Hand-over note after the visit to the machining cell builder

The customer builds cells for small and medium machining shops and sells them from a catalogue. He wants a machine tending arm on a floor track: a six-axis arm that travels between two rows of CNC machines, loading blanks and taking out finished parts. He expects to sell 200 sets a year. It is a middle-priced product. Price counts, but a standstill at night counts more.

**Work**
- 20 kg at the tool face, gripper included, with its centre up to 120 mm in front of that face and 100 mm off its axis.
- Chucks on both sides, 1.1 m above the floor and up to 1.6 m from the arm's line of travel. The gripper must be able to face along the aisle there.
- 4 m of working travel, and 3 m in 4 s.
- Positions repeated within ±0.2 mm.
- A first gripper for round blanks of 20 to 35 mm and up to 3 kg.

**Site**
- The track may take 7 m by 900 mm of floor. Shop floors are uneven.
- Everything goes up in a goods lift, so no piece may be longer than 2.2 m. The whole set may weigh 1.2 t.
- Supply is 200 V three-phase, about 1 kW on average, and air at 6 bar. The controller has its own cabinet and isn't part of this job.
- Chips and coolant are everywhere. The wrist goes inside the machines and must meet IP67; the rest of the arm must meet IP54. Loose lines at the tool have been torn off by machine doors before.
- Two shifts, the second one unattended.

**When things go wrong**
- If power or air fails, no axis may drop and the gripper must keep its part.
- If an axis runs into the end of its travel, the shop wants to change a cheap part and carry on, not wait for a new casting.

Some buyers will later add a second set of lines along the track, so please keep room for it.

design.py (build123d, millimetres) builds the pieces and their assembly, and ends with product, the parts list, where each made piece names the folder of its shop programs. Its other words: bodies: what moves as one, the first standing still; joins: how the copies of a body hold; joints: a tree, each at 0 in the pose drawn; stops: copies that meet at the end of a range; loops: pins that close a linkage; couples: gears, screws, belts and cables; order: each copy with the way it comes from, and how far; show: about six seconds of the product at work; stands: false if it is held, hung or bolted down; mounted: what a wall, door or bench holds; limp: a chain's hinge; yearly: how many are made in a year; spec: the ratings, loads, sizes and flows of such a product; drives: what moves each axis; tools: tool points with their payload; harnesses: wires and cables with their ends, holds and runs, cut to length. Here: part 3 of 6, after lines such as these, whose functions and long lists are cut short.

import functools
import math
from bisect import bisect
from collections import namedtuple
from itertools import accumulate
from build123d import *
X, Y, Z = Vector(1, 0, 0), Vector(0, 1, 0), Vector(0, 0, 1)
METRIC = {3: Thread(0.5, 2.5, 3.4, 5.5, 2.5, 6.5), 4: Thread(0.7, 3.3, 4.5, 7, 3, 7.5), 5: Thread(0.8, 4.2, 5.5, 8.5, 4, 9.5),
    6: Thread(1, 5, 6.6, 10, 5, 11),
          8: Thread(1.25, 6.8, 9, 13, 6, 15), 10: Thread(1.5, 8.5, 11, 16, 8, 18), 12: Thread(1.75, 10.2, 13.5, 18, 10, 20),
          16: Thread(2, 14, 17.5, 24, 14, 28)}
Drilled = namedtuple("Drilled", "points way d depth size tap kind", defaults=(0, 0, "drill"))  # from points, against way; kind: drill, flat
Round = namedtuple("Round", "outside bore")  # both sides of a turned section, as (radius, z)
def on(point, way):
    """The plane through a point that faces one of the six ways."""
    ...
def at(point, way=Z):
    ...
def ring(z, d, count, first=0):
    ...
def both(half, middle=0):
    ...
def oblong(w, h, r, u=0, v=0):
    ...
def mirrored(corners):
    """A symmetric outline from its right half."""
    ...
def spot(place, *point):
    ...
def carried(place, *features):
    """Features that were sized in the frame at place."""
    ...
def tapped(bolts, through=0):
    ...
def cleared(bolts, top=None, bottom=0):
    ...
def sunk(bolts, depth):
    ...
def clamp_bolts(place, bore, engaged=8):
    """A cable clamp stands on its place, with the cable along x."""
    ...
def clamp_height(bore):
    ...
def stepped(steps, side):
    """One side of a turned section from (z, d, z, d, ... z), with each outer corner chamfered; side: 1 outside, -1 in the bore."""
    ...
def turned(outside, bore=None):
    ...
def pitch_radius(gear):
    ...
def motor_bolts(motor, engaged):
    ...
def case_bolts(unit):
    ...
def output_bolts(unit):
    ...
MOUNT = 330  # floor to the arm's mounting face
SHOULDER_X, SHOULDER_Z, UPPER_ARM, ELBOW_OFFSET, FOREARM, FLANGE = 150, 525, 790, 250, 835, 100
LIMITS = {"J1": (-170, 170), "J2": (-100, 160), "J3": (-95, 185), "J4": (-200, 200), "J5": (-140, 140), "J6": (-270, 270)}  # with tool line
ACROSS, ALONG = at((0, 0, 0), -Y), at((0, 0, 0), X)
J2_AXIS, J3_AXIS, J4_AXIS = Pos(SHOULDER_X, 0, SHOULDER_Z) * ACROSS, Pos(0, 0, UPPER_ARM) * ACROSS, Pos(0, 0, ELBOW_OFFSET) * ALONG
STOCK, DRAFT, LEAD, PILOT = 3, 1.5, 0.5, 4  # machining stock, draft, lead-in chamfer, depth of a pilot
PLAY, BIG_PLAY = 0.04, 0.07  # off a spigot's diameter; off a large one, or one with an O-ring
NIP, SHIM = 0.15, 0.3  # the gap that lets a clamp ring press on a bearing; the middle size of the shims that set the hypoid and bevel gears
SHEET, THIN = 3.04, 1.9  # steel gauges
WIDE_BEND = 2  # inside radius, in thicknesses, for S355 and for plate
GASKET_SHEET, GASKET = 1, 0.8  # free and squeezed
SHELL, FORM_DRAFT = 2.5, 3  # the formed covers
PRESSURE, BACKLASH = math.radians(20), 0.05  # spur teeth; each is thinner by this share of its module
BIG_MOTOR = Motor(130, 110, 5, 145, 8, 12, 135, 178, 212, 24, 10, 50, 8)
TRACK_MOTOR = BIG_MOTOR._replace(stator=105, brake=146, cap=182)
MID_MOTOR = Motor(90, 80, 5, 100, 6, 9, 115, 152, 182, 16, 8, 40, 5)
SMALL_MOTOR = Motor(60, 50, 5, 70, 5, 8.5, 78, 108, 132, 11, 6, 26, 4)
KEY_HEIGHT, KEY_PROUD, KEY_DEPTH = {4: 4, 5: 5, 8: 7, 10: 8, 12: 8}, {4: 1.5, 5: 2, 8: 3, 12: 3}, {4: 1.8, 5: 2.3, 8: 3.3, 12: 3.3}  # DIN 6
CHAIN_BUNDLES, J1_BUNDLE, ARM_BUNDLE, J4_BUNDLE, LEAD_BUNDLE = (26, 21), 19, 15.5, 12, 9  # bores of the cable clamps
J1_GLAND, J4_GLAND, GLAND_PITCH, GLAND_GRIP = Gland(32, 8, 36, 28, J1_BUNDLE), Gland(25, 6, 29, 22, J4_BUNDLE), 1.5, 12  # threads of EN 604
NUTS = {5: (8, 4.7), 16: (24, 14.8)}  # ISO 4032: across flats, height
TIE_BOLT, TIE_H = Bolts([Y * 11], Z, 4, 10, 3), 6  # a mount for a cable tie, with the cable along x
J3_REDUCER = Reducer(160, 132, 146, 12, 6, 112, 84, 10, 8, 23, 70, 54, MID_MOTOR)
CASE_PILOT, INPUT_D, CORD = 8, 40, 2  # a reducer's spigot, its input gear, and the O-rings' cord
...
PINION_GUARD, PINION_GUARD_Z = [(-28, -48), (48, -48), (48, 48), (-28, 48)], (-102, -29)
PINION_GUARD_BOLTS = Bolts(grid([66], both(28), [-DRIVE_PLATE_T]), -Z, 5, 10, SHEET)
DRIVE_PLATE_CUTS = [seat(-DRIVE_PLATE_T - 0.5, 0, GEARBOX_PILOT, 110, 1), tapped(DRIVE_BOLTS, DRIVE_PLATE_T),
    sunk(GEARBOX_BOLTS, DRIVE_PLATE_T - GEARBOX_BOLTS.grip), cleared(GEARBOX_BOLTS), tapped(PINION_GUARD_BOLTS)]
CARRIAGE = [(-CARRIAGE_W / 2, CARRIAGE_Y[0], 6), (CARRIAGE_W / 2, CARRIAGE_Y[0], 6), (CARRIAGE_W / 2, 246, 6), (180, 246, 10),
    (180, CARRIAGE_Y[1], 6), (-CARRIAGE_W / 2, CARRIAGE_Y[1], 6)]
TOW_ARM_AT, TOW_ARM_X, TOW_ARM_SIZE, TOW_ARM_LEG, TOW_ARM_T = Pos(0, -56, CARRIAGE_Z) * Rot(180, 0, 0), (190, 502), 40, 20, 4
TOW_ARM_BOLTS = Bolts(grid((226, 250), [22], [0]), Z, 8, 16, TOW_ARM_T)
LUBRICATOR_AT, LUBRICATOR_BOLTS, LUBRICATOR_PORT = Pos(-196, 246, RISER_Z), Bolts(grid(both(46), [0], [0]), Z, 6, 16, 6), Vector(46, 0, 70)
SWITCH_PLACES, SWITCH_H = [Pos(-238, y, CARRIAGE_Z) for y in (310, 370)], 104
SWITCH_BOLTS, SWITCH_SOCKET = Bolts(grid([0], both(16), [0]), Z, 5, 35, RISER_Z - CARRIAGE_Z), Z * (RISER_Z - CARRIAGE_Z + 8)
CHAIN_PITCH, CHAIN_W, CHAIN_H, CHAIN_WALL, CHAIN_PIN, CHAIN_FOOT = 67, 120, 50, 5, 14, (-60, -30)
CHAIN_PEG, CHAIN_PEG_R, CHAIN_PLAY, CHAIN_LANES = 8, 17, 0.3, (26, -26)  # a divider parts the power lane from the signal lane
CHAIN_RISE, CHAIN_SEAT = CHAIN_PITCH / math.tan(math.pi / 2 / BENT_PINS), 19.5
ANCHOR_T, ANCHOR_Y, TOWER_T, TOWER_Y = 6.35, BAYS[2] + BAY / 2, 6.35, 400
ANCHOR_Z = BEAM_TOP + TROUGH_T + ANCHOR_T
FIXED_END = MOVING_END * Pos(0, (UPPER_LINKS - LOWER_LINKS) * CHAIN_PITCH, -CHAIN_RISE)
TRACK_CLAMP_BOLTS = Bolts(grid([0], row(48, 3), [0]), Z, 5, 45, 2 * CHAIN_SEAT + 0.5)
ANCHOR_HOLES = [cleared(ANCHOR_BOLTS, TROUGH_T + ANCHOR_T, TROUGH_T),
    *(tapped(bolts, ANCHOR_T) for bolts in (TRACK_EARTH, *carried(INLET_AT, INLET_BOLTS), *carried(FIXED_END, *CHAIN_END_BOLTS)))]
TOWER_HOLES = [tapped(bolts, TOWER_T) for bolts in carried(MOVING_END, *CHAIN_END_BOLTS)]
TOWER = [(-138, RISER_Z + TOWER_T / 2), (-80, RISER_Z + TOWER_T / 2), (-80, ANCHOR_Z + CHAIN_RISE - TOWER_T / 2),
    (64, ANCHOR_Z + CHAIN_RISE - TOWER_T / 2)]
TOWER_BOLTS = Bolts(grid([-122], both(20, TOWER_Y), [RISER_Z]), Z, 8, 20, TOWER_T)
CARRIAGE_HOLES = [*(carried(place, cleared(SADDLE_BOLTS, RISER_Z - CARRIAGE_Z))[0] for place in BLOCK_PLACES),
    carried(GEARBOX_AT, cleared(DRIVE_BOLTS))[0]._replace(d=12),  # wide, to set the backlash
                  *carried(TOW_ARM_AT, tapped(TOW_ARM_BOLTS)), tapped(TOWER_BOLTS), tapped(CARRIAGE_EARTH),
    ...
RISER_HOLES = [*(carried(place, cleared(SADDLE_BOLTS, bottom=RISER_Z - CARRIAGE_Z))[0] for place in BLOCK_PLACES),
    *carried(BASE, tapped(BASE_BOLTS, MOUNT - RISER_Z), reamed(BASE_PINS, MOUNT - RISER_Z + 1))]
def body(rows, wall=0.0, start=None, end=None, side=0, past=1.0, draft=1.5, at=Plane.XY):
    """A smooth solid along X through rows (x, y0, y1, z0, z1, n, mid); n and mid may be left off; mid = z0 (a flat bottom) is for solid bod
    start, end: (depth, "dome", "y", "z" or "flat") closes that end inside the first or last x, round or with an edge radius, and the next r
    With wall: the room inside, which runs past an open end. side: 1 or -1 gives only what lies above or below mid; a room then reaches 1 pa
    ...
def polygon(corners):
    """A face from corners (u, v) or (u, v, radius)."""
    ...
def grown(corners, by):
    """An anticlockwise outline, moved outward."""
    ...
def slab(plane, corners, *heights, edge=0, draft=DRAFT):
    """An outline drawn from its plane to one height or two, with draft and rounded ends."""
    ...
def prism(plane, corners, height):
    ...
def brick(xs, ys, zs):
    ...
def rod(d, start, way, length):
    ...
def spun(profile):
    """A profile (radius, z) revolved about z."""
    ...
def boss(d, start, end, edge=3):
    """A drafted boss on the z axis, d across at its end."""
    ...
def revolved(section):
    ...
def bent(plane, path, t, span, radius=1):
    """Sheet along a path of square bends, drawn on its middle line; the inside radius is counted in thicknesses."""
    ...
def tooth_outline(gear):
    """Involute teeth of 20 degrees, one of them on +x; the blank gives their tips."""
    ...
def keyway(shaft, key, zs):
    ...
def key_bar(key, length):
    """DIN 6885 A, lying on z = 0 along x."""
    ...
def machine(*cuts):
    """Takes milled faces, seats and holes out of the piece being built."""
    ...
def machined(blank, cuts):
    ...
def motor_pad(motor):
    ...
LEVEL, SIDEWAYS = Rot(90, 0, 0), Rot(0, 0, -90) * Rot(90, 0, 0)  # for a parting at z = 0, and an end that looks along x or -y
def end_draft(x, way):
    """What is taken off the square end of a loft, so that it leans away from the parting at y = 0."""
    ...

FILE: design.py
def stop_lug(stop):
    """Opposite the stop in the middle of the joint's range; each flank lies flat on a bumper past its end."""
    low, high = LIMITS[stop.joint]
    flank = [spot(Rot(0, 0, (high - low) / 2 + OVERRUN - 180), -stop.tongue / 2 - stop.bumper.length, r) for r in both(stop.bumper.d / 2 + 2, stop.radius)]
    inner, outer = (p.rotate(Axis.Z, p.get_angle(Y) * 2 / 3) for p in flank)
    outline = mirrored([(inner.X, inner.Y, 60), *((p.X, p.Y, 4) for p in flank), (outer.X, outer.Y, 60)])
    root, tip = -ARM_PARTING, BUMPER_Z - stop.bumper.d / 2
    lug = slab(Plane.XY.offset(root), grown(outline, (root - BUMPER_Z) * math.tan(math.radians(DRAFT))), tip - root, edge=3)
    return Rot(0, 0, stop.angle + (low + high) / 2 + 90) * lug


@functools.cache
def upper_arm_skin():
    with BuildPart() as arm:
        add(body(ARM_ROWS, start=(ARM_ROWS[0][2], "z"), end=(ARM_ROWS[-1][2], "z"), at=ARM_PLANE))
        add(slab(Plane.XZ.offset(180), oblong(ARM_PAD_W, ARM_PAD_Z[1] - ARM_PAD_Z[0], 16, 0, sum(ARM_PAD_Z) / 2), -ARM_PAD - 180, edge=3))
        for hub in ARM_HUBS:
            add(hub.place * boss(hub.boss, -ARM_PARTING - 8, -ARM_FACE - STOCK))
            add(hub.place * boss(hub.boss, -ARM_PARTING + 8, hub.top + STOCK))
        add([ACROSS * stop_lug(J2_STOP), J3_AXIS * stop_lug(J3_STOP)])
    return arm.part


@functools.cache
def upper_arm_room():
    with BuildPart() as room:
        add(body(ARM_ROOM, ARM_WALL, start=(20, "flat"), end=(20, "flat"), at=ARM_PLANE))
        for x, z, d in ARM_HOLES:
            add(at((x, 0, z), Y) * boss(d - 2, ARM_PARTING + 10, ARM_FACE + 22, 1))
        for hub in ARM_HUBS:
            add(hub.place * boss(hub.recess - 4, hub.top + 22, -ARM_FACE + PILOT + HUB_WALL + STOCK, 2))
            add(hub.place * boss(COLUMN_D, -ARM_FACE + HUB_WALL, hub.top + STOCK, 2), mode=Mode.SUBTRACT)
    return room.part


def make_upper_arm():
    with BuildPart() as arm:
        add(upper_arm_skin())
        add(upper_arm_room(), mode=Mode.SUBTRACT)
        machine(ARM_HOLDING, *ARM_CUTS)
    return arm.part


@functools.cache
def elbow_skin():
    with BuildPart() as elbow:
        add(body(J4_ROWS, at=J4_PLANE))
        add([end_draft(J4_BACK - 5, -1), end_draft(J4_FACE + 5, 1)], mode=Mode.SUBTRACT)
        add(slab(Plane.XZ, ELBOW_NECK, *both(NECK_HALF), edge=4))
        for outline, depth in ((ELBOW_BEAM, 44), (grown(ELBOW_FLANGE, 1), ELBOW_PLATE - CHEEK)):
            add(slab(Plane.XZ, outline, depth, edge=4))
            add(slab(Plane.XZ, outline, -CHEEK))
        add(J3_MOTOR_AT * motor_pad(MID_MOTOR))
        add(slab(Plane.XZ, J3_STOP_PAD, J3_STOP.face + STOCK, edge=2))
        add(slab(Plane.XZ, J4_RIB, -SIDE_PAD.Y, edge=2))
        add(slab(Plane.XZ.offset(-NECK_HALF - 1), NECK_POCKET, 25, edge=3, draft=3), mode=Mode.SUBTRACT)
        add(slab(Plane.XZ, oblong(43, 112, 9, SIDE_PAD.X, SIDE_PAD.Z), -SIDE_PAD.Y, edge=2))  # pad for the user's equipment
        add(slab(Plane.XZ, oblong(60, 84, 9, 126, ELBOW_OFFSET), SIDE_PAD.Y, edge=2))  # pad for the rating plate
        add(ACROSS * boss(J3_REDUCER.od + 4, 8, J3_REDUCER.wall - CHEEK + STOCK))
        add(slab(Plane.XZ, oblong(82, 44, 6, 133, VALVE_Z + STOCK + 1 - 22), 38, -38, edge=4))  # pad for the valve
        add(ACROSS * boss(118, 70, 18, 6), mode=Mode.SUBTRACT)  # grease room behind the reducer
        add(ACROSS * spun([(0, -10), (33, -10), (32, 0), (33, 20), (0, 20)]), mode=Mode.SUBTRACT)
    return elbow.part


@functools.cache
def elbow_room():
    """The J4 ring gear's oil room."""
    r = J4_ROOM_D / 2
    return J4_AXIS * spun([(0, J4_BACK - 36), (r, J4_BACK - 36), (r, 186, 4), (58, J4_BEARING_X - 9), (51, J4_BEARING_X - 9),
        (51, J4_FRONT + 36), (0, J4_FRONT + 36)])


def make_elbow_housing():
    with BuildPart() as elbow:
        add(elbow_skin())
        add(elbow_room(), mode=Mode.SUBTRACT)
        machine(ELBOW_HOLDING, *ELBOW_CUTS, *ELBOW_SIDE_HOLES)
    return elbow.part


@functools.cache
def forearm_skin():
    with BuildPart() as forearm:
        add(body(FOREARM_ROWS, end=(10, "flat")) - LEVEL * end_draft(FOREARM_STEP + 5, 1))
        add(body(FOREARM_NOSE, draft=3))
        add([LEVEL * end_draft(FOREARM_ROOT - 4.5, -1), LEVEL * end_draft(FOREARM_END + 4.5, 1)], mode=Mode.SUBTRACT)
        add(slab(Plane.XY, oblong(HATCH_W + 8, 30, 6, HATCH_X, HATCH_Y + 11), *both(HATCH_H / 2 + 3), edge=3))  # pad for the motor hatch
        add(body(FOREARM_RIB))
        add(TOP_LID_AT * slab(Plane.XY.offset(-10), oblong(TOP_LID_W + 8, TOP_LID_H + 8, 10), 10 + STOCK, edge=2))
        add(Pos(TOP_PLUG.points[0]) * boss(32, -12, STOCK, 2))
    return forearm.part


@functools.cache
def forearm_room():
    with BuildPart() as room:
        add(body([(268, *FOREARM_ROWS[1][1:]), *FOREARM_ROWS[2:-1], (FOREARM_STEP - 4, *FOREARM_ROWS[-1][1:])], FOREARM_WALL,
            start=(16, "flat"), end=(10, "flat")))
        add(brick(both(HATCH_W / 2 + 2, HATCH_X), (HATCH_Y - 10, HATCH_Y + 15), both(HATCH_H / 2)), mode=Mode.SUBTRACT)  # rim round the hatch
        add(TOP_LID_AT * brick(both(TOP_LID_W / 2), both(TOP_LID_H / 2), (-TOP_RIM, 0)), mode=Mode.SUBTRACT)
        add(TOP_LID_AT * slab(Plane.XY.offset(-20), TOP_WINDOW, 45))
        add(FOREARM_CLAMP * brick(both(11), both(20), (-30, 0)), mode=Mode.SUBTRACT)  # pad for the cable clamp
        add(rod(PASSAGE + 2, (FOREARM_ROOT - 36, 0, 0), X, 90))
        for outline in (oblong(68, 126, 7, -65), oblong(40, 96, 12, -87)):  # the way in for the two motors
            add(prism(Plane.YZ.offset(FOREARM_STEP - 20), outline, FOREARM_END - FOREARM_STEP + 56))
        add(ALONG * boss(PASSAGE - 2 * STOCK, FOREARM_END + 36, FOREARM_STEP - 20))
        add(prism(on((HATCH_X, HATCH_Y + 30, 0), -Y), HATCH_WINDOW, 60))
    return room.part


def make_forearm():
    with BuildPart() as forearm:
        add(forearm_skin())
        add(forearm_room(), mode=Mode.SUBTRACT)
        machine(*FOREARM_CUTS)
    return forearm.part

@functools.cache
def wrist_skin():
    with BuildPart() as wrist:
        add(body(WRIST_ROWS))
        add(slab(Plane.XY, oblong(20, 114, 5, WRIST_FACE + 5.5, -68), *both(72), edge=2.5))
        add(ACROSS * rod(WRIST_D, Z * (WRIST_IN - 8), Z, WRIST_OUT - WRIST_IN + 14) - [SIDEWAYS * end_draft(WRIST_IN - 7, -1),
            SIDEWAYS * end_draft(WRIST_OUT + 4.5, 1)])
    return wrist.part


@functools.cache
def wrist_room():
    """The oil rooms of the ring gears and of the spur stages, and the pinions' ways between them."""
    r = RING_ROOM / 2 - STOCK
    with BuildPart() as room:
        add(ACROSS * spun([(0, WRIST_IN - 30), (37, WRIST_IN - 30), (37, J5_RACE_END + 6), (r, J5_RACE_END + 6, 3), (r, WRIST_OUT + 30),
            (0, WRIST_OUT + 30)]))
        mouth, way = WRIST_CARTRIDGE_D / 2 - STOCK, NEEDLE_BEARING.od / 2 - STOCK
        add([stage * spun([(0, -30), (mouth, -30), (mouth, CARTRIDGE_END - STOCK, 3), (way, CARTRIDGE_END - STOCK), (way, WRIST_HEAD[1]),
            (0, WRIST_HEAD[1])]) for stage in (J5_STAGE, J6_STAGE)])
        add(slab(Plane.YZ.offset(WRIST_FACE - 30), oblong(32, 66, 11, -67), 64, edge=8))
    return room.part


def make_wrist_housing():
    with BuildPart() as wrist:
        add(wrist_skin())
        add(wrist_room(), mode=Mode.SUBTRACT)
        machine(*WRIST_CUTS)
    return wrist.part


@functools.cache
def head_skin():
    with BuildPart() as head:
        add(ALONG * spun([(0, HEAD_BACK - 2), (44, HEAD_BACK + 1, 8), (RETAINER_D / 2, HEAD_BACK + 12, 12),
            (RETAINER_D / 2, HEAD_FRONT + 6), (0, HEAD_FRONT + 6)]))
        add(ACROSS * spun([(0, 27), (HUB_D / 2 + 1, 30, 9), (HUB_D / 2 + 1, HEAD_SIDE + 6), (0, HEAD_SIDE + 6)]))
        add([LEVEL * end_draft(HEAD_FRONT + 4.5, 1), SIDEWAYS * end_draft(HEAD_SIDE + 4.5, 1)], mode=Mode.SUBTRACT)
    return head.part


@functools.cache
def head_room():
    """The bevel ring's room."""
    return ALONG * spun([(0, -10), (25, -10), (25, 30), (44, 30, 3), (44, HEAD_FRONT + 30), (0, HEAD_FRONT + 30)])


def make_wrist_head():
    with BuildPart() as head:
        add(head_skin())
        add(head_room(), mode=Mode.SUBTRACT)
        machine(*HEAD_CUTS)
    return head.part


# ---------------------------------------------------------------- formed covers
RIM, J4_RIM = Plane.XZ.offset(-CHEEK), Plane.XY.offset(NECK_Z - MOTOR_PLATE)


def shoulder_cover_form(inset):
    with BuildPart() as form:
        add(slab(RIM, grown(SHOULDER_COVER, -inset), inset - SHOULDER_COVER_H, edge=14 - inset, draft=FORM_DRAFT))
        add(slab(RIM.offset(12 - SHOULDER_COVER_H), grown(SHOULDER_PANEL, -1.1 * inset), inset - 12 - SHOULDER_PANEL_H + SHOULDER_COVER_H,
            edge=14 - inset, draft=22))
    return form.part


def elbow_cover_form(inset):
    return slab(RIM, grown(ELBOW_COVER, -inset), inset - ELBOW_COVER_H, edge=20 - inset, draft=FORM_DRAFT)


def j4_cover_form(inset):
    return slab(J4_RIM, grown(J4_COVER, -inset), J4_COVER_Z + inset - J4_RIM.origin.Z, edge=10 - inset, draft=FORM_DRAFT)


def flanged_cover(form, rim, flange, cuts):
    with BuildPart() as cover:
        add(form(0))
        extrude(rim * polygon(flange), SHELL, dir=-rim.z_dir)
        add(form(SHELL), mode=Mode.SUBTRACT)
        machine(*cuts)
    return cover.part


def make_shoulder_cover():
    return flanged_cover(shoulder_cover_form, RIM, SHOULDER_FLANGE, SHOULDER_COVER_CUTS)


def make_elbow_cover():
    return flanged_cover(elbow_cover_form, RIM, ELBOW_FLANGE, ELBOW_COVER_CUTS)


def make_j4_cover():
    return flanged_cover(j4_cover_form, J4_RIM, J4_PLATE, J4_COVER_CUTS + J4_COVER_HOLES)


# ---------------------------------------------------------------- turned pieces and gears
def turned_piece(section, *cuts):
    with BuildPart() as piece:
        with BuildSketch(Plane.XZ):
            Polygon(*section.outside, *section.bore[::-1], align=None)
        revolve(axis=Axis.Z)
        machine(*cuts)
    return piece.part


def grooved(section, groove, *cuts):
    with BuildPart() as piece:
        add(turned_piece(section, *cuts))
        with BuildSketch(Plane.XZ), Locations((groove.d / 2, groove.start)):
            Rectangle(CORD, groove.width, align=Align.MIN)
        revolve(axis=Axis.Z, mode=Mode.SUBTRACT)
    return piece.part


def spur_gear(section, gear, key=0, cuts=()):
    start, length, twist = gear.z0 - 1, section.outside[-1][1] - gear.z0 + 2, math.degrees(math.tan(math.radians(gear.helix)) / pitch_radius(gear))
    with BuildPart() as wheel:
        add(turned_piece(section, *cuts))
        teeth = Pos(0, 0, start) * Rot(0, 0, twist * (start - (gear.z0 + gear.z1) / 2)) * tooth_outline(gear)
        add(Solid.extrude_linear_with_rotation(teeth, Z * start, Z * length, twist * length) if twist else Solid.extrude(teeth, Z * length),
            mode=Mode.INTERSECT)
        if key:
            add(keyway(2 * min(section.bore)[0], key, (gear.z0, section.outside[-1][1])), mode=Mode.SUBTRACT)
    return wheel.part


def make_cable_tube():
    return grooved(CABLE_TUBE, TUBE_GROOVE, cleared(TUBE_BOLTS))


def make_stand_pipe():
    return turned_piece(STAND_PIPE)


def make_centre_gear():
    return spur_gear(CENTRE_GEAR_BLANK, CENTRE_GEAR, cuts=CENTRE_GEAR_CUTS)


def make_j1_pinion():
    return spur_gear(J1_PINION_BLANK, J1_PINION, BIG_MOTOR.key)


def make_motor_pinion():
    return spur_gear(MOTOR_PINION_BLANK, MOTOR_PINION, SMALL_MOTOR.key)


def make_spur_wheel():
    return spur_gear(SPUR_WHEEL_BLANK, SPUR_WHEEL, WHEEL_KEY.w)


def make_track_pinion():
    return spur_gear(TRACK_PINION_BLANK, TRACK_PINION, GEARBOX_KEY)


def make_j4_cartridge():
    return turned_piece(J4_CARTRIDGE, cleared(J4_CARTRIDGE_BOLTS))


def make_wrist_cartridge():
    return turned_piece(WRIST_CARTRIDGE, cleared(WRIST_CARTRIDGE_BOLTS))


def make_j4_spindle():
    return turned_piece(J4_SPINDLE, *J4_SPINDLE_CUTS)


def make_j4_nose():
    return turned_piece(J4_NOSE, *J4_NOSE_CUTS)


def make_j4_lid():
    return grooved(J4_LID, J4_LID_GROOVE, cleared(J4_LID_BOLTS))


def sleeve(d, wall, span):
    return plate(Plane.XY.offset(span[0]), d, span[1] - span[0], windows=[d - 2 * wall])


def make_wrist_sleeve():
    return sleeve(*PINION_TUBE, PINION_SLEEVE)


def make_needle_spacer():
    return turned_piece(NEEDLE_SPACER)


def make_bevel_sleeve():
    return sleeve(*BEVEL_TUBE, BEVEL_SLEEVE)


def make_j5_hub():
    return turned_piece(J5_HUB, *J5_HUB_CUTS)


def make_retainer():
    return turned_piece(RETAINER, *RETAINER_CUTS)


def make_j6_housing():
    return grooved(J6_HOUSING, J6_GROOVE, *J6_HOUSING_CUTS)


def make_j6_spacer():
    return turned_piece(J6_SPACER)


def make_tool_flange():
    return turned_piece(TOOL_FLANGE, *TOOL_FLANGE_CUTS)


def make_adapter():
    return turned_piece(ADAPTER, *ADAPTER_CUTS)


def bevel_flank(teeth, mate):
    """One side of a tooth gap at its large end, from above the tip down to the root: (across, up). It is the involute's circle of curvature."""
    radius = BEVEL_MODULE * teeth / 2 * math.hypot(teeth, mate) / mate * math.sin(PRESSURE)
    across, up = (math.pi * BEVEL_MODULE + BEVEL_BACKLASH) / 4 + radius * math.cos(PRESSURE), -radius * math.sin(PRESSURE)
    return [(across - math.sqrt(radius ** 2 - (h - up) ** 2), h) for h in (BEVEL_ADDENDUM + 0.3, 0, -BEVEL_DEDENDUM)]


def bevel_gear(section, teeth, mate, *cuts):
    right, left = ([bevel_point(teeth, mate, side * across, up) for across, up in bevel_flank(teeth, mate)] for side in (1, -1))
    ends = [Wire([*(Edge.make_three_point_arc(*(p * k for p in flank)) for flank in (right, left)),
        *(Edge.make_line(right[i] * k, left[i] * k) for i in (0, -1))]) for k in BEVEL_CUT]
    with BuildPart() as gear:
        add(turned_piece(section, *cuts))
        with PolarLocations(0, teeth):
            add(Solid.make_loft(ends, ruled=True), mode=Mode.SUBTRACT)
    return gear.part


def make_bevel_shaft():
    return bevel_gear(BEVEL_SHAFT, BEVEL_PINION_TEETH, BEVEL_RING_TEETH, BEVEL_KEY, tapped(BEVEL_END_BOLT))


def make_bevel_ring():
    return bevel_gear(BEVEL_RING, BEVEL_RING_TEETH, BEVEL_PINION_TEETH, cleared(BEVEL_RING_BOLTS, bottom=NIP))


# ---------------------------------------------------------------- plates and blocks
def plate(plane, outline, t, *cuts, windows=()):
    """Cut from sheet; an outline or window is a list of corners, or a diameter."""
    with BuildPart() as piece:
        with BuildSketch(plane):
            for shape, mode in ((outline, Mode.ADD), *((window, Mode.SUBTRACT) for window in windows)):
                if isinstance(shape, list):
                    add(polygon(shape), mode=mode)
                else:
                    Circle(shape / 2, mode=mode)
        extrude(amount=t, dir=plane.z_dir)
        machine(*cuts)
    return piece.part


def rough_bore(place, d, t):
    return carried(place, Drilled([Z * t], Z, d - 2 * STOCK, 3 * t, kind="flat"))[0]


def j4_motor_plate_blank(t):
    return plate(J4_RIM.offset((MOTOR_PLATE - t) / 2), J4_PLATE, t, rough_bore(J4_MOTOR_AT, SMALL_MOTOR.pilot, t))


def make_j4_motor_plate():
    return machined(j4_motor_plate_blank(MOTOR_PLATE), J4_PLATE_CUTS)


def wrist_motor_plate_blank(t):
    bores = [rough_bore(place, SMALL_MOTOR.pilot, t) for place in (J5_MOTOR_AT, J6_MOTOR_AT)]
    return plate(Plane.YZ.offset(WRIST_FACE - (MOTOR_PLATE + t) / 2), WRIST_FLANGE, t, *bores,
        rough_bore(at((WRIST_FACE, 0, 0), X), PASSAGE + 12, t))


def make_wrist_motor_plate():
    return machined(wrist_motor_plate_blank(MOTOR_PLATE), WRIST_PLATE_CUTS)


def wrist_lid_blank():
    return plate(Plane.XY.offset(WRIST_OUT + GASKET), WRIST_D + 2, WRIST_LID_T)


def make_wrist_lid():
    return machined(wrist_lid_blank(), WRIST_LID_HOLES)


def make_wrist_gasket():
    return plate(Plane.XY.offset(WRIST_OUT), WRIST_D, GASKET_SHEET, cleared(WRIST_LID_BOLTS), windows=[RING_ROOM])


def make_hatch():
    return plate(on((HATCH_X, HATCH_Y - GASKET, 0), -Y), oblong(HATCH_W, HATCH_H, 8), SHEET, cleared(HATCH_BOLTS))


def make_hatch_gasket():
    return plate(on((HATCH_X, HATCH_Y, 0), -Y), oblong(HATCH_W, HATCH_H, 8), GASKET_SHEET, cleared(HATCH_BOLTS), windows=[HATCH_WINDOW])


def make_top_lid():
    return plate(Plane.XY.offset(GASKET), oblong(TOP_LID_W, TOP_LID_H, 8), SHEET, cleared(TOP_LID_BOLTS))


def make_top_gasket():
    return plate(Plane.XY, oblong(TOP_LID_W, TOP_LID_H, 8), GASKET_SHEET, cleared(TOP_LID_BOLTS), windows=[TOP_WINDOW])


def hub_cap(hub):
    return plate(Plane.XY.offset(hub.top), hub.boss - 1, SHEET, cleared(cap_bolts(hub)), sunk(hub_outlet(hub), SHEET))


def make_j2_cap():
    return hub_cap(ARM_HUBS[0])


def make_j3_cap():
    return hub_cap(ARM_HUBS[1])


def connector_panel_blank():
    opening = oblong(CONNECTOR_W - 6, CONNECTOR_H - 8, 2, CONNECTOR_AT.position.X, CONNECTOR_AT.position.Y)
    socket = spot(BATTERY_AT, BATTERY_SOCKET)
    return plate(Plane.XY.offset(-PANEL_T), oblong(PANEL_W, PANEL_H, 10), PANEL_T, *carried(PANEL_AT.inverse(), cleared(PANEL_BOLTS)),
                 windows=[opening, oblong(14, 11, 2, socket.X, socket.Y)])


def make_connector_panel():
    return machined(connector_panel_blank(), PANEL_HOLES)


def make_panel_gasket():
    return plate(on((PANEL_X, 0, PANEL_Z), -X), oblong(PANEL_W, PANEL_H, 10), GASKET_SHEET, cleared(PANEL_BOLTS),
        windows=[oblong(WINDOW_W, WINDOW_H, 14)])


def make_base_floor():
    return plate(Plane.XY.offset(FLOOR_Z - FLOOR_BOLTS.grip), FLOOR_D, SHEET, cleared(FLOOR_BOLTS), FLOOR_DRAINS)


def make_floor_gasket():
    return plate(on(Z * FLOOR_Z, -Z), FLOOR_D, GASKET_SHEET, cleared(FLOOR_BOLTS), windows=[FLOOR_HOLE])


def make_encoder_board():
    return plate(Plane.XY, oblong(BOARD_W, BOARD_H, BOARD_R), BOARD_T, cleared(BOARD_BOLTS)._replace(d=3.2))


def j1_stop_blank():
    return plate(Plane.YZ.offset(STOP_R), J1_STOP, STOP_T)


def make_j1_stop():
    return machined(j1_stop_blank(), J1_STOP_HOLES)


def j1_dog_blank(stock):
    return plate(on((DOG_X - DOG_T / 2, 0, LUG_Z), X), [(y, z or stock, *r) for y, z, *r in J1_DOG], DOG_T)


def make_j1_dog():
    return machined(j1_dog_blank(0), J1_DOG_HOLES)


def stop_blank(stop, stock):
    return plate(Plane.XZ.offset(-stop.t / 2), stop_outline(stop, stock), stop.t)


def make_j2_stop():
    return machined(stop_blank(J2_STOP, 0), stop_holes(J2_STOP))


def make_j3_stop():
    return machined(stop_blank(J3_STOP, 0), stop_holes(J3_STOP))


def make_finger():
    return machined(brick(*FINGER), FINGER_CUTS)


def make_saddle():
    return machined(brick(*SADDLE), SADDLE_CUTS)


def carriage_blank(t):
    return plate(Plane.XY.offset((CARRIAGE_Z + RISER_Z - t) / 2), CARRIAGE, t)


def make_carriage():
    return machined(carriage_blank(RISER_Z - CARRIAGE_Z), CARRIAGE_HOLES)


def riser_blank(t):
    return plate(Plane.XY.offset((RISER_Z + MOUNT - t) / 2), RISER, t)


def make_riser():
    return machined(riser_blank(MOUNT - RISER_Z), RISER_HOLES)


def drive_plate_blank(t):
    return plate(Plane.XY.offset(-(DRIVE_PLATE_T + t) / 2), DRIVE_PLATE, t, windows=[GEARBOX_PILOT - 2 * STOCK])


def make_drive_plate():
    return machined(drive_plate_blank(DRIVE_PLATE_T), DRIVE_PLATE_CUTS)


def foot_plate_blank():
    return plate(Plane.XY.offset(FOOT_Z - PLATE_T), FOOT_PLATE, PLATE_T, cleared(ANCHORS))


def make_foot_plate():
    return machined(foot_plate_blank(), [tapped(JACK_BOLTS, PLATE_T)])


def make_beam_cap():
    return plate(Plane.XZ.offset(-SHEET), BEAM_CAP, SHEET, cleared(END_BOLTS, SHEET))

def end_plate_blank():
    return plate(Plane.XZ.offset(-END_BOLTS.grip), END_PLATE, END_T)


def make_end_plate():
    return machined(end_plate_blank(), END_PLATE_HOLES)


def make_stand_off():
    return machined(brick(*STAND_OFF), [STAND_OFF_HOLES])


def make_jack_screw():
    """From the top of its thread; the swivel foot spreads the load on the floor."""
    floor = -JACK_BOLTS.grip - FOOT_Z
    with BuildPart() as jack:
        add(revolved(turned((floor, JACK_FOOT_D, floor + 8, 26, -JACK_BOLTS.length, JACK_BOLTS.size, 0))))
        with BuildSketch():
            RegularPolygon(4, 6, major_radius=False)
        extrude(amount=-10, mode=Mode.SUBTRACT)
    return jack.part


def make_splice_plate():
    return machined(splice_plate_blank(), [SPLICE_REAMED])


def splice_plate_blank():
    return plate(Plane.YZ.offset(BEAM_W / 2 + SPLICE_SHIM), oblong(SPLICE_L, SPLICE_H, 8, 0, sum(SPLICE_ROWS) / 2), SPLICE_T, cleared(SPLICE_BOLTS))


def make_splice_shim():
    outline = oblong(SPLICE_L / 2 - 4, SPLICE_H, 8, SPLICE_L / 4 + 2, sum(SPLICE_ROWS) / 2)
    return plate(Plane.YZ.offset(BEAM_W / 2), outline, SPLICE_SHIM, cleared(SPLICE_BOLTS), cleared(SPLICE_PINS))


def anchor_plate_blank():
    start, end = ANCHOR_Y - 100, FIXED_END.position.Y + CHAIN_FOOT[1]
    return plate(Plane.XY.offset(ANCHOR_Z - ANCHOR_T), oblong(160, end - start, 8, 0, (start + end) / 2), ANCHOR_T)


def make_anchor_plate():
    return machined(anchor_plate_blank(), ANCHOR_HOLES)


# ---------------------------------------------------------------- folded sheet
def make_trough():
    return machined(bent(Plane.XZ, TROUGH, TROUGH_T, both(BAY / 2 - 0.5)), [cleared(TROUGH_BOLTS)])


def make_side_bracket():
    t, root = BRACKET_T, BEAM_W / 2 + BRACKET_T / 2
    with BuildPart() as bracket:
        add(prism(Plane.XZ.offset(-t / 2), BRACKET_WEB, t))
        add(bent(Plane.XY, [(root, 60), (root, 0), (BRACKET_WEB[0][0], 0)], t, (BRACKET_WEB[0][1], BRACKET_WEB[-1][1]), WIDE_BEND))
        add(bent(Plane.YZ, [(0, BRACKET_WEB[3][1]), (0, BRACKET_TOP - t / 2), (42, BRACKET_TOP - t / 2)], t, (BRACKET_SHELF, BRACKET_TIP),
            WIDE_BEND))
        machine(cleared(BRACKET_BOLTS))
    return bracket.part


def make_limit_flag():
    return machined(bent(Plane.XZ, FLAG, SHEET, FLAG_SPAN), [cleared(FLAG_BOLTS)])


def chain_tower_blank():
    return machined(bent(Plane.XZ, TOWER, TOWER_T, both(34, -TOWER_Y), WIDE_BEND), [cleared(TOWER_BOLTS)])


def make_chain_tower():
    return machined(chain_tower_blank(), TOWER_HOLES)


def clamp_holes(place, bore):
    """Through sheet, for screws with nuts."""
    return cleared(clamp_bolts(place, bore), 0, -SHEET)


def make_panel_bracket():
    return machined(bent(Plane.XZ, PANEL_BRACKET, SHEET, (-PANEL_BRACKET_Y[1], -PANEL_BRACKET_Y[0])),
        [cleared(PANEL_BRACKET_BOLTS), clamp_holes(BASE_CLAMP, J1_BUNDLE)])


def make_cable_shield():
    with BuildPart() as shield:
        add(bent(Plane.YZ, CABLE_SHIELD, SHEET, both(120), WIDE_BEND))
        add(prism(Plane.XZ, CABLE_SHIELD_SIDE, 100), mode=Mode.INTERSECT)
        machine(cleared(CABLE_SHIELD_BOLTS), clamp_holes(J1_CLAMP, J1_BUNDLE))
    return shield.part


def make_pinion_guard():
    back, top = PINION_GUARD[1][0], -DRIVE_PLATE_T - SHEET / 2
    with BuildPart() as guard:
        add(bent(Plane.XY, PINION_GUARD, SHEET, PINION_GUARD_Z))
        add(bent(Plane.XZ, [(back, PINION_GUARD_Z[1]), (back, top), (back + 28, top)], SHEET, both(37)))
        machine(cleared(PINION_GUARD_BOLTS))
    return guard.part


def make_arm_duct():
    return machined(bent(Plane.XY, ARM_DUCT, THIN, ARM_DUCT_Z), [cleared(ARM_DUCT_BOLTS)])


def make_cable_guard():
    with BuildPart() as guard:
        add(bent(Plane.YZ, GUARD, SHEET, GUARD_X, WIDE_BEND))
        add(brick((4, GUARD_X[1]), (-50, SHEET), (GUARD[-1][1] - 10, GUARD[-1][1] + SHEET)), mode=Mode.SUBTRACT)  # the way out for the cables
        machine(cleared(GUARD_BOLTS), GUARD_HOLE, GUARD_NOTCH, clamp_holes(J4_CLAMP, J4_BUNDLE))
    return guard.part


# ---------------------------------------------------------------- track
def make_beam_tube():
    with BuildPart() as tube:
        with BuildSketch(Plane.XZ), Locations((0, BEAM_TOP - BEAM_H / 2)):
            RectangleRounded(BEAM_W, BEAM_H, BEAM_R)
            RectangleRounded(BEAM_W - 2 * BEAM_WALL, BEAM_H - 2 * BEAM_WALL, BEAM_R - BEAM_WALL, mode=Mode.SUBTRACT)
        extrude(amount=SECTION / 2, both=True)
        machine(*BEAM_HOLES)
    return tube.part


def make_left_seat_bar():
    return machined(brick(LEFT_BAR, both(BAY / 2), (BEAM_TOP, RAIL_Z)), seat_bar_holes(-1))


def make_right_seat_bar():
    with BuildPart() as bar:
        add([brick(RIGHT_BAR, both(BAY / 2), (BEAM_TOP, RAIL_Z)), brick(RIGHT_DATUM, both(BAY / 2), (RAIL_Z, RAIL_Z + DATUM_H))])
        machine(*BAR_KEYWAYS, *seat_bar_holes(1))
    return bar.part


def rack_gap():
    module, helix = TRACK_PINION.module, math.radians(TRACK_PINION.helix)
    half = lambda up: RACK_PITCH / 4 + (BACKLASH * module / 2 + up * math.tan(PRESSURE)) / math.cos(helix)
    slant = Vector(0, -math.tan(helix), 1) * RACK_SIZE
    gap = Pos(Z * (RAIL_Z + RACK_SIZE / 2) - slant) * polygon([(RACK_X + up, side * half(up)) for side in (-1, 1)
        for up in both(1.25 * module)[::-side]])
    return Solid.extrude(gap, slant * 2)


def toothed_bar(length):
    gap = rack_gap()
    with BuildPart() as rack:
        add(brick(RACK_XS, both((length - RACK_GAP) / 2), RACK_ZS))
        with GridLocations(1, RACK_PITCH, 1, length // RACK_PITCH + 1):
            add(gap, mode=Mode.SUBTRACT)
        machine(*rack_cuts(length))
    return rack.part


def make_rack():
    return toothed_bar(BAY)


def make_short_rack():
    return toothed_bar(BAY // 2)


def make_tow_arm():
    with BuildPart() as arm:
        with BuildSketch(Plane.YZ.offset(TOW_ARM_X[0])):
            Rectangle(TOW_ARM_SIZE, TOW_ARM_T, align=Align.MIN)
            Rectangle(TOW_ARM_T, TOW_ARM_LEG, align=Align.MIN)
        extrude(amount=TOW_ARM_X[1] - TOW_ARM_X[0])
        machine(cleared(TOW_ARM_BOLTS))
    return arm.part


# ---------------------------------------------------------------- bought pieces
@functools.cache
def cap_screw(size, length):
    """ISO 4762."""
    thread, r = METRIC[size], size / 2
    with BuildPart() as screw:
        add(spun([(0, -length), (r - 0.4, -length), (r, 0.4 - length), (r, 0), (thread.head / 2, 0), (thread.head / 2, 0.9 * size),
            (thread.head / 2 - 0.1 * size, size), (0, size)]))
        with BuildSketch(Plane.XY.offset(size)):
            RegularPolygon(thread.key / 2, 6, major_radius=False)
        extrude(amount=-0.55 * size, mode=Mode.SUBTRACT)
    return screw.part


def hex_nut(size):
    """ISO 4032."""
    across, height = NUTS[size]
    with BuildPart() as nut:
        with BuildSketch():
            RegularPolygon(across / 2, 6, major_radius=False)
            Circle(size / 2, mode=Mode.SUBTRACT)
        extrude(amount=height)
    return nut.part


def make_floor_anchor():
    """The part above the floor, with its washer and nut."""
    with BuildPart() as anchor:
        add(revolved(turned((0, 16, FOOT_Z, 30, FOOT_Z + 3, 17, FOOT_Z + 17, 16, FOOT_Z + 34))))
        add(Pos(0, 0, FOOT_Z + 3) * hex_nut(ANCHORS.size))
    return anchor.part


def make_plug():
    with BuildPart() as plug:
        add(revolved(turned((-J1_INLET.length, J1_INLET.size, 0, 16, 3.5))))
        with BuildSketch(Plane.XY.offset(3.5)):
            RegularPolygon(2.5, 6, major_radius=False)
        extrude(amount=-5, mode=Mode.SUBTRACT)
    return plug.part


def dowel(pins):
    return turned_piece(turned((0, pins.size + 0.01, pins.length)))  # ISO 8734, m6


def bung(d):
    """Its barb springs out behind the cast wall."""
    r = d / 2
    return turned_piece(Round([(r - 0.5, -13), (r + 1.3, -9.5), (r + 0.2, -9.5), (r + 0.2, 0), (r + 1.5, 0), (r + 1.5, 1), (r + 1, 1.5)],
        stepped((-13, d - 5, -1, 0, 1.5), -1)))


def make_cover_plug():
    d = J4_COVER_HOLES[0].d
    return turned_piece(Round([(d / 2 - 0.5, -SHELL - 2), (d / 2 + 0.4, -SHELL), (d / 2, -SHELL), (d / 2, 0), (d / 2 + 2.5, 0), (d / 2 + 2, 1.5)],
        stepped((-SHELL - 2, d - 3, 0, 0, 1.5), -1)))


def cable_gland(gland):
    """Body, sealing insert and cap nut, drawn as one."""
    with BuildPart() as piece:
        add(revolved(turned((-gland.length, gland.thread, 0, gland.across - 2, gland.height),
            (-gland.length, gland.thread - 3, gland.height - GLAND_GRIP, gland.bore, gland.height))))
        for z, height in ((0, 4), (gland.height - GLAND_GRIP, 8)):
            with BuildSketch(Plane.XY.offset(z)):
                RegularPolygon(gland.across / 2, 6, major_radius=False)
                Circle(gland.thread / 2, mode=Mode.SUBTRACT)
            extrude(amount=height)
    return piece.part


def make_line_seal():
    with BuildPart() as seal:
        add(grooved(turned((-9, PASSAGE - 0.2, 0, 55, 4), (-9, 42, 2, LINE_SEAL_BORE + 5, 4)), LINE_SEAL_GROOVE))
        with Locations(Z * 3):
            Torus(LINE_SEAL_BORE / 2 + 2.5, 2.5)  # a round bead for the lines to lie on
    return seal.part


def make_line_grip():
    return turned_piece(turned((-5, PASSAGE + 0.4, 5), (-5, LEAD_BUNDLE, 5)))


def make_grommet():
    d, half = GUARD_HOLE.d, SHEET / 2
    return turned_piece(turned((-half - 2.5, d + 4, -half, d, half, d + 4, half + 2.5), (-half - 2.5, d - 6, half + 2.5)))


def washer(size):
    return plate(Plane.XY, size.od, size.width, windows=[size.bore])


def parallel_key(slot):
    return machined(key_bar(slot.w, (slot.points[1] - slot.points[0]).length + slot.w), [])


def o_ring(d):
    """Squeezed by a fifth on a spigot or groove of this diameter."""
    with BuildPart() as seal:
        Torus((d + GROOVE) / 2, CORD / 2)
    return seal.part


def face_ring(bearing):
    """An O-ring round a bearing, squeezed by a fifth along the axis."""
    return o_ring(bearing.od + RECESS - GROOVE)


def motor_ring(motor):
    """A face seal that clings to the wall of its recess, clear of the spigot; the motor's flange squeezes it by a fifth."""
    return o_ring(motor.pilot + 2 * RECESS - CORD - GROOVE)


def make_port_ring():
    return o_ring(GREASE_WAY + RECESS - GROOVE)


def lip_seal(size):
    """Drawn free: 0.2 over its bore, the lip 0.5 under its shaft. The air side lies on z = 0."""
    r, h, w = size.bore / 2, (size.od - size.bore) / 2, size.width
    shape = [(0.93, 0), (1 + 0.1 / h, 0.1), (1 + 0.1 / h, 0.9), (0.93, 1), (0.72, 1), (0.72, 0.28), (0.36, 0.28), (0.32, 0.55), (0.42, 0.8),
        (0.3, 0.95), (-0.25 / h, 0.72), (0.14, 0.28), (0.16, 0)]
    with BuildPart() as seal:
        with BuildSketch(Plane.XZ):
            Polygon(*[(r + a * h, b * w) for a, b in shape], align=None)
        revolve(axis=Axis.Z)
    return seal.part


def bearing_ring(size, outer):
    """The row of balls or rollers is drawn as one ridge on the inner ring."""
    middle, half, ridge = (size.bore + size.od) / 4, size.width / 2, (size.od - size.bore) / 9
    edge, land, crest = (size.od / 2, middle + 0.6 * ridge, middle + ridge + 0.25) if outer else (size.bore / 2, middle - 0.6 * ridge,
        middle + ridge)
    corner, flank = edge + (-0.3 if outer else 0.3), crest - land
    with BuildPart() as race:
        with BuildSketch(Plane.XZ):
            Polygon((land, 0), (corner, 0), (edge, 0.3), (edge, size.width - 0.3), (corner, size.width), (land, size.width),
                (land, half + flank), (crest, half), (land, half - flank), align=None)
        revolve(axis=Axis.Z)
    return race.part


def make_needle_bearing():
    """Outer ring and needles as one; they run on the pinion's journal, which is ground to h5."""
    size = NEEDLE_BEARING
    return turned_piece(turned((0, size.od, size.width), (0, size.bore + 0.02, size.width)))


def motor_sockets(motor):
    """Mouth and way out of the power socket and of the encoder socket; they are angled sideways, and on the larger motors toward the flange."""
    if motor == SMALL_MOTOR:
        return [(Vector(4, y, motor.cap + z), -X) for y, z in ((-6, 12), (12, 8))]
    return [(Vector(motor.frame / 2 + 16, -11, motor.brake - 38), -Z), (Vector(motor.frame / 2 + 10, 15, motor.brake + 1), -Z)]


def octagon(across, z0, z1):
    with BuildPart() as block:
        with BuildSketch(Plane.XY.offset(z0)) as outline:
            RegularPolygon(across / 2, 8, major_radius=False, rotation=22.5)
            fillet(outline.vertices(), across / 16)
        extrude(amount=z1 - z0)
    return block.part


def motor_stator(motor):
    with BuildPart() as stator:
        add(prism(Plane.XY, oblong(motor.frame, motor.frame, motor.frame / 11), motor.flange))
        add(octagon(motor.frame - 2, motor.flange, motor.stator))
        add(revolved(turned((-motor.spigot, motor.pilot - (BIG_PLAY if motor.pilot > 100 else PLAY), 1))))
        add(spun([(0, -9), (motor.shaft / 2 + 3.05, -9), (motor.shaft / 2 + 3.05, 20), (motor.frame / 4 + 0.5, 20),
            (motor.frame / 4 + 0.5, motor.stator - 14),
                  (motor.shaft / 2 + 0.05, motor.stator - 14), (motor.shaft / 2 + 0.05, motor.stator), (0, motor.stator)]),
                  mode=Mode.SUBTRACT)
        machine(cleared(motor_bolts(motor, 0)))
    return stator.part


def shaft_key(shaft, key, z0, z1):
    return Plane((shaft / 2 + KEY_PROUD[key] - KEY_HEIGHT[key], 0, (z0 + z1) / 2), x_dir=Z, z_dir=X) * key_bar(key, z1 - z0 - 6)


def motor_rotor(motor, *cuts):
    """Shaft with its key, magnet drum, brake disc and encoder disc."""
    disc = (motor.stator + motor.brake) / 2
    with BuildPart() as rotor:
        add(revolved(turned((0.5 - motor.reach, motor.shaft, -motor.collar, motor.shaft + 6, 20.2, motor.frame / 2, motor.stator - 14.2,
            motor.shaft, disc - 3, 0.62 * motor.frame, disc + 3,
                             motor.shaft, motor.brake + 8, 0.4 * motor.frame, motor.brake + 11))))
        add(shaft_key(motor.shaft, motor.key, -motor.reach, -motor.collar))
        machine(*cuts)
    return rotor.part


def socket_stub(motor, k):
    mouth, half = motor_sockets(motor)[k][0], (11, 7)[k]
    if motor == SMALL_MOTOR:
        return slab(Plane.XY.offset(motor.cap - 4), oblong(14, 2 * half - 3, 4, mouth.X + 7, mouth.Y), mouth.Z + half + 3 - motor.cap, edge=2, draft=0)
    return Pos(mouth) * slab(Plane.YZ.offset(-36 if k else -22), oblong(2 * half, 2 * half, 4, 0, 8 + half), half + (36 if k else 22),
        edge=3, draft=0).fuse(rod(2 * half - 2, Z * 0, Z, 12))


def motor_brake(motor):
    disc = (motor.stator + motor.brake) / 2
    with BuildPart() as brake:
        add(octagon(motor.frame - 3, motor.stator, motor.brake))
        if motor != SMALL_MOTOR:
            add(socket_stub(motor, 0))
        add([rod(motor.shaft + 2, Z * motor.stator, Z, motor.brake), rod(0.62 * motor.frame + 2, Z * (disc - 3.3), Z, 6.6)],
            mode=Mode.SUBTRACT)
    return brake.part


def motor_encoder(motor):
    with BuildPart() as cap:
        add(octagon(0.74 * motor.frame, motor.brake, motor.cap))
        fillet(cap.faces().sort_by(Axis.Z)[-1].edges(), motor.frame / 30)
        add([socket_stub(motor, k) for k in ((0, 1) if motor == SMALL_MOTOR else (1,))])
        add(rod(0.5 * motor.frame, Z * motor.brake, Z, 14), mode=Mode.SUBTRACT)
    return cap.part


def spigot_groove(d, z):
    """For an O-ring on a spigot."""
    return spun([(d / 2 - GROOVE, z - RECESS / 2), (d / 2 + 1, z - RECESS / 2), (d / 2 + 1, z + RECESS / 2),
        (d / 2 - GROOVE, z + RECESS / 2)])


def reducer_case(unit):
    """Pin ring with the outer races of both main bearings."""
    end = unit.length - 8
    with BuildPart() as case:
        add(revolved(turned((-CASE_PILOT, unit.body - BIG_PLAY, 0, unit.od, unit.flange, unit.body, end),
            (-CASE_PILOT, unit.carrier + 0.06, 8, unit.carrier + 12.2, end - 14, unit.carrier + 0.06, end))))
        add(spigot_groove(unit.body, -CASE_PILOT / 2), mode=Mode.SUBTRACT)
        machine(cleared(case_bolts(unit)))
    return case.part


def reducer_carrier(unit):
    """Output with its cranks and both discs, which aren't drawn apart."""
    start, end = -CASE_PILOT + 2, unit.length + PILOT
    section = turned((start, unit.carrier - BIG_PLAY, 8.1, unit.carrier + 12, unit.length - 22.1, unit.carrier - BIG_PLAY, end),
        (start, INPUT_D + 0.1, 44, INPUT_D + 12.2, 56.2, GREASE_WAY, 59, 72, 65, GREASE_WAY, end))
    return turned_piece(section, tapped(output_bolts(unit)), Drilled(ring(start, 62, 3), -Z, GREASE_WAY, 60 - start))


def keyed_sleeve(section, motor, face):
    """An input that the motor's shaft, coming from below z = face, slides into."""
    with BuildPart() as hub:
        add(revolved(section))
        add([rod(motor.shaft + 0.02, Z * face, Z, motor.reach + 1), keyway(motor.shaft, motor.key, (face, face + motor.reach + 1))],
            mode=Mode.SUBTRACT)
    return hub.part


def reducer_input(unit):
    return keyed_sleeve(turned((unit.motor.collar + 0.5 - unit.wall, INPUT_D, 44.1, INPUT_D + 12, 56.1)), unit.motor, -unit.wall)


def make_j1_case():
    top = TURRET_Z + CASE_PILOT
    with BuildPart() as case:
        add(revolved(turned((J1_CASE_Z, J1_CASE_D, TURRET_Z, J1_PILOT_D - BIG_PLAY, top),
            (J1_CASE_Z, J1_CARRIER_D + 0.06, 246, J1_CARRIER_D + 16.2, 288, J1_CARRIER_D + 0.06, top))))
        add(spigot_groove(J1_PILOT_D, TURRET_Z + CASE_PILOT / 2), mode=Mode.SUBTRACT)
        machine(cleared(J1_CASE_BOLTS), sunk(J1_CASE_BOLTS, TURRET_Z - J1_CASE_Z - J1_CASE_BOLTS.grip))
    return case.part


def make_j1_carrier():
    section = turned((BASE_TOP, J1_CARRIER_D - BIG_PLAY, 246.1, J1_CARRIER_D + 16, 287.9, J1_CARRIER_D - BIG_PLAY, 302),
        (BASE_TOP, J1_BORE, 262, 96.2, 276.2, 82.1, 302))
    return turned_piece(section, tapped(J1_CARRIER_BOLTS), Drilled([J1_CRANK], -Z, GREASE_WAY, 80))


def make_j1_input():
    section = turned((262.1, 96, 276.1, 82, 304, 112, CENTRE_GEAR.z0, CENTRE_GEAR_BORE - PLAY, CENTRE_GEAR.z0 + 8),
        (262.1, J1_BORE, CENTRE_GEAR.z0 + 8))
    return turned_piece(section, tapped(CENTRE_GEAR_BOLTS))


def hypoid_pinion(journal_end, head):
    shaft = turned((WHEEL_WEB + 0.5, PINION_BEARING.bore, CARTRIDGE_END, NEEDLE_BEARING.bore, journal_end, 15, head[0], HYPOID_D, head[1]))
    return turned_piece(shaft._replace(outside=shaft.outside[:-2] + [(HYPOID_D / 2 - 1.5, head[1])]), WHEEL_KEY, tapped(WHEEL_BOLT))


def make_j4_ring_gear():
    section = turned((J4_RING_FACE, 144, 182, 112, 196, J4_SHIM.od, J4_BEARING_X - SHIM),
        (J4_RING_FACE, 106, 180, 84, J4_RING_WEB, TUBE_SEAL.bore + 2, SPINDLE_STEP - NIP, J4_BEARING.bore + PLAY, J4_BEARING_X - SHIM))
    return turned_piece(section, cleared(J4_RING_BOLTS), cleared(FOREARM_BOLTS))


def make_j5_ring_gear():
    face = J5_PINION_Y - HYPOID_D / 2 - HYPOID_GAP
    return turned_piece(turned((J5_RACE_END + SHIM, J5_SHIM.od, J5_RACE_END + 4, RING_ROOM - 4, face),
        (J5_RACE_END + SHIM, 40, HUB_END, 70, face)), cleared(J5_RING_BOLTS))


def make_j6_ring_gear():
    face = J6_PINION_Y + HYPOID_D / 2 + HYPOID_GAP
    with BuildPart() as gear:
        add(turned_piece(turned((HUB_END + SHIM, J6_SHIM.od, HUB_END + 1.5, 30, face, RING_ROOM - 4, J6_RING_BACK),
            (HUB_END + SHIM, BEVEL_BEARING.bore, J6_RING_WEB, 27, J6_RING_BACK))))
        add(keyway(BEVEL_BEARING.bore, BEVEL_KEY.w, (HUB_END, J6_RING_BACK)), mode=Mode.SUBTRACT)
    return gear.part


def make_gearbox():
    with BuildPart() as case:
        for z0, z1 in ((0, 96), (GEARBOX_H - 46, GEARBOX_H)):
            add(prism(Plane.XY.offset(z0), oblong(GEARBOX_W, GEARBOX_W, 10), z1 - z0))
        add(revolved(turned((-12, GEARBOX_PILOT - BIG_PLAY, GEARBOX_H - 20))))
        add(revolved(turned((-13, 50.1, 30, 104, 70.2, 60, 86.2, INPUT_D + 0.1, GEARBOX_H - 7, TRACK_MOTOR.pilot, GEARBOX_H + 1))),
            mode=Mode.SUBTRACT)
        machine(*GEARBOX_HOLES)
    return case.part


def make_gearbox_output():
    with BuildPart() as output:
        add(turned_piece(turned((TRACK_PINION.z0 + 0.5, GEARBOX_SHAFT, GEARBOX_COLLAR, 50, 30.1, 102, 70.1)), tapped(TRACK_PINION_BOLT)))
        add(shaft_key(GEARBOX_SHAFT, GEARBOX_KEY, TRACK_PINION.z0, GEARBOX_COLLAR))
    return output.part


def make_gearbox_input():
    """Sized from the motor's face, z into the gearbox."""
    return keyed_sleeve(turned((TRACK_MOTOR.collar + 0.5, INPUT_D, GEARBOX_H - 86.1, 58, GEARBOX_H - 70.4)), TRACK_MOTOR, 0)


def rail_bar(y0, y1, play):
    w, n, h = RAIL_W / 2 + play, RAIL_WAIST / 2 + play, RAIL_H
    side = [(w - 1, 0), (w, 1), (w, h * 0.45), (n, h * 0.58), (n, h * 0.68), (w, h * 0.8), (w, h * 0.95 + play), (w - h * 0.05, h + play)]
    return prism(Plane.XZ.offset(-y1), side + [(-x, z) for x, z in side[::-1]], y1 - y0)


def rail(length):
    bolts = within(RAIL_BOLTS, length)
    return machined(rail_bar(*both(length / 2), 0), [cleared(bolts), sunk(bolts, RAIL_H - bolts.grip)._replace(d=RAIL_CAP[0])])


def make_rail_cap():
    return plate(Plane.XY.offset(-RAIL_CAP[1]), RAIL_CAP[0] + 0.06, RAIL_CAP[1])


def make_guide_block():
    with BuildPart() as block:
        add(brick(both(BLOCK_W / 2), both(BLOCK_L / 2), (BLOCK_GAP, BLOCK_H)))
        chamfer(block.edges().filter_by(Axis.Y), 1)
        add(rail_bar(*both(BLOCK_L), 0.05), mode=Mode.SUBTRACT)
        machine(*BLOCK_HOLES)
    return block.part


def make_wiper():
    with BuildPart() as wiper:
        add(brick(both(BLOCK_W / 2 - 1), (BLOCK_L / 2, BLOCK_L / 2 + BLOCK_CAP), (BLOCK_GAP, BLOCK_H - 2)))
        chamfer(wiper.edges().filter_by(Axis.Y), 2)
        add(rail_bar(*both(BLOCK_L), 0.15), mode=Mode.SUBTRACT)
        machine(cleared(WIPER_BOLTS))
    return wiper.part


def make_buffer():
    return turned_piece(turned((-BUFFERS.length, BUFFERS.size, 0, BUFFER_D, BUFFER_L + SHEET)))


def bumper(stop):
    return turned_piece(turned((-stop.bumper.stud_length, stop.bumper.stud, 0, stop.bumper.d, stop.bumper.length)))


def make_limit_switch():
    with BuildPart() as switch:
        add(slab(Plane.XY, oblong(28, 44, 4), -SWITCH_H, edge=2, draft=0))
        add(rod(12, Z * 0, Z, SWITCH_SOCKET.Z))
        machine(tapped(SWITCH_BOLTS))
    return switch.part

def make_lubricator():
    with BuildPart() as pump:
        add(prism(Plane.XY, oblong(108, 70, 8), LUBRICATOR_BOLTS.grip))
        add(slab(Plane.XY, oblong(74, 70, 8), 96, edge=3, draft=0))
        add(revolved(turned((90, 68, 214, 74, 232, 24, 240))))
        add(rod(10, LUBRICATOR_PORT, -X, 12))
        machine(cleared(LUBRICATOR_BOLTS))
    return pump.part


def make_nozzle():
    return turned_piece(turned((-78, 4, -NOZZLE.length, NOZZLE.size, 0, 11, NOZZLE_H), (-78, 1.5, NOZZLE_H)))


def clamp_bore(bore):
    return ALONG * spun([(0, -10), (bore / 2 + 1.5, -10), (bore / 2, -8), (bore / 2, 8), (bore / 2 + 1.5, 10), (0, 10)])


def make_track_clamp():
    with BuildPart() as clamp:
        add(prism(Plane.XY, oblong(20, 110, 4), TRACK_CLAMP_BOLTS.grip))
        add([Pos(0, -x, CHAIN_SEAT) * clamp_bore(bore) for x, bore in zip(CHAIN_LANES, CHAIN_BUNDLES)], mode=Mode.SUBTRACT)
        machine(cleared(TRACK_CLAMP_BOLTS))
    return clamp.part


def cable_clamp(bore, *cuts):
    """Two halves that close round the bundle, drawn as one."""
    height = clamp_height(bore)
    with BuildPart() as clamp:
        add(prism(Plane.XY, oblong(20, bore + 28, 4), height))
        add(Pos(0, 0, height / 2) * clamp_bore(bore), mode=Mode.SUBTRACT)
        machine(*cuts or [cleared(clamp_bolts(Pos(), bore))])
    return clamp.part


def make_tie_mount():
    with BuildPart() as mount:
        add([prism(Plane.XY, oblong(14, 22, 3, 0, 5), TIE_BOLT.grip), brick(both(7), both(3), (0, TIE_H))])
        add(brick(both(3), both(6), (2, 4)), mode=Mode.SUBTRACT)
        machine(cleared(TIE_BOLT))
    return mount.part
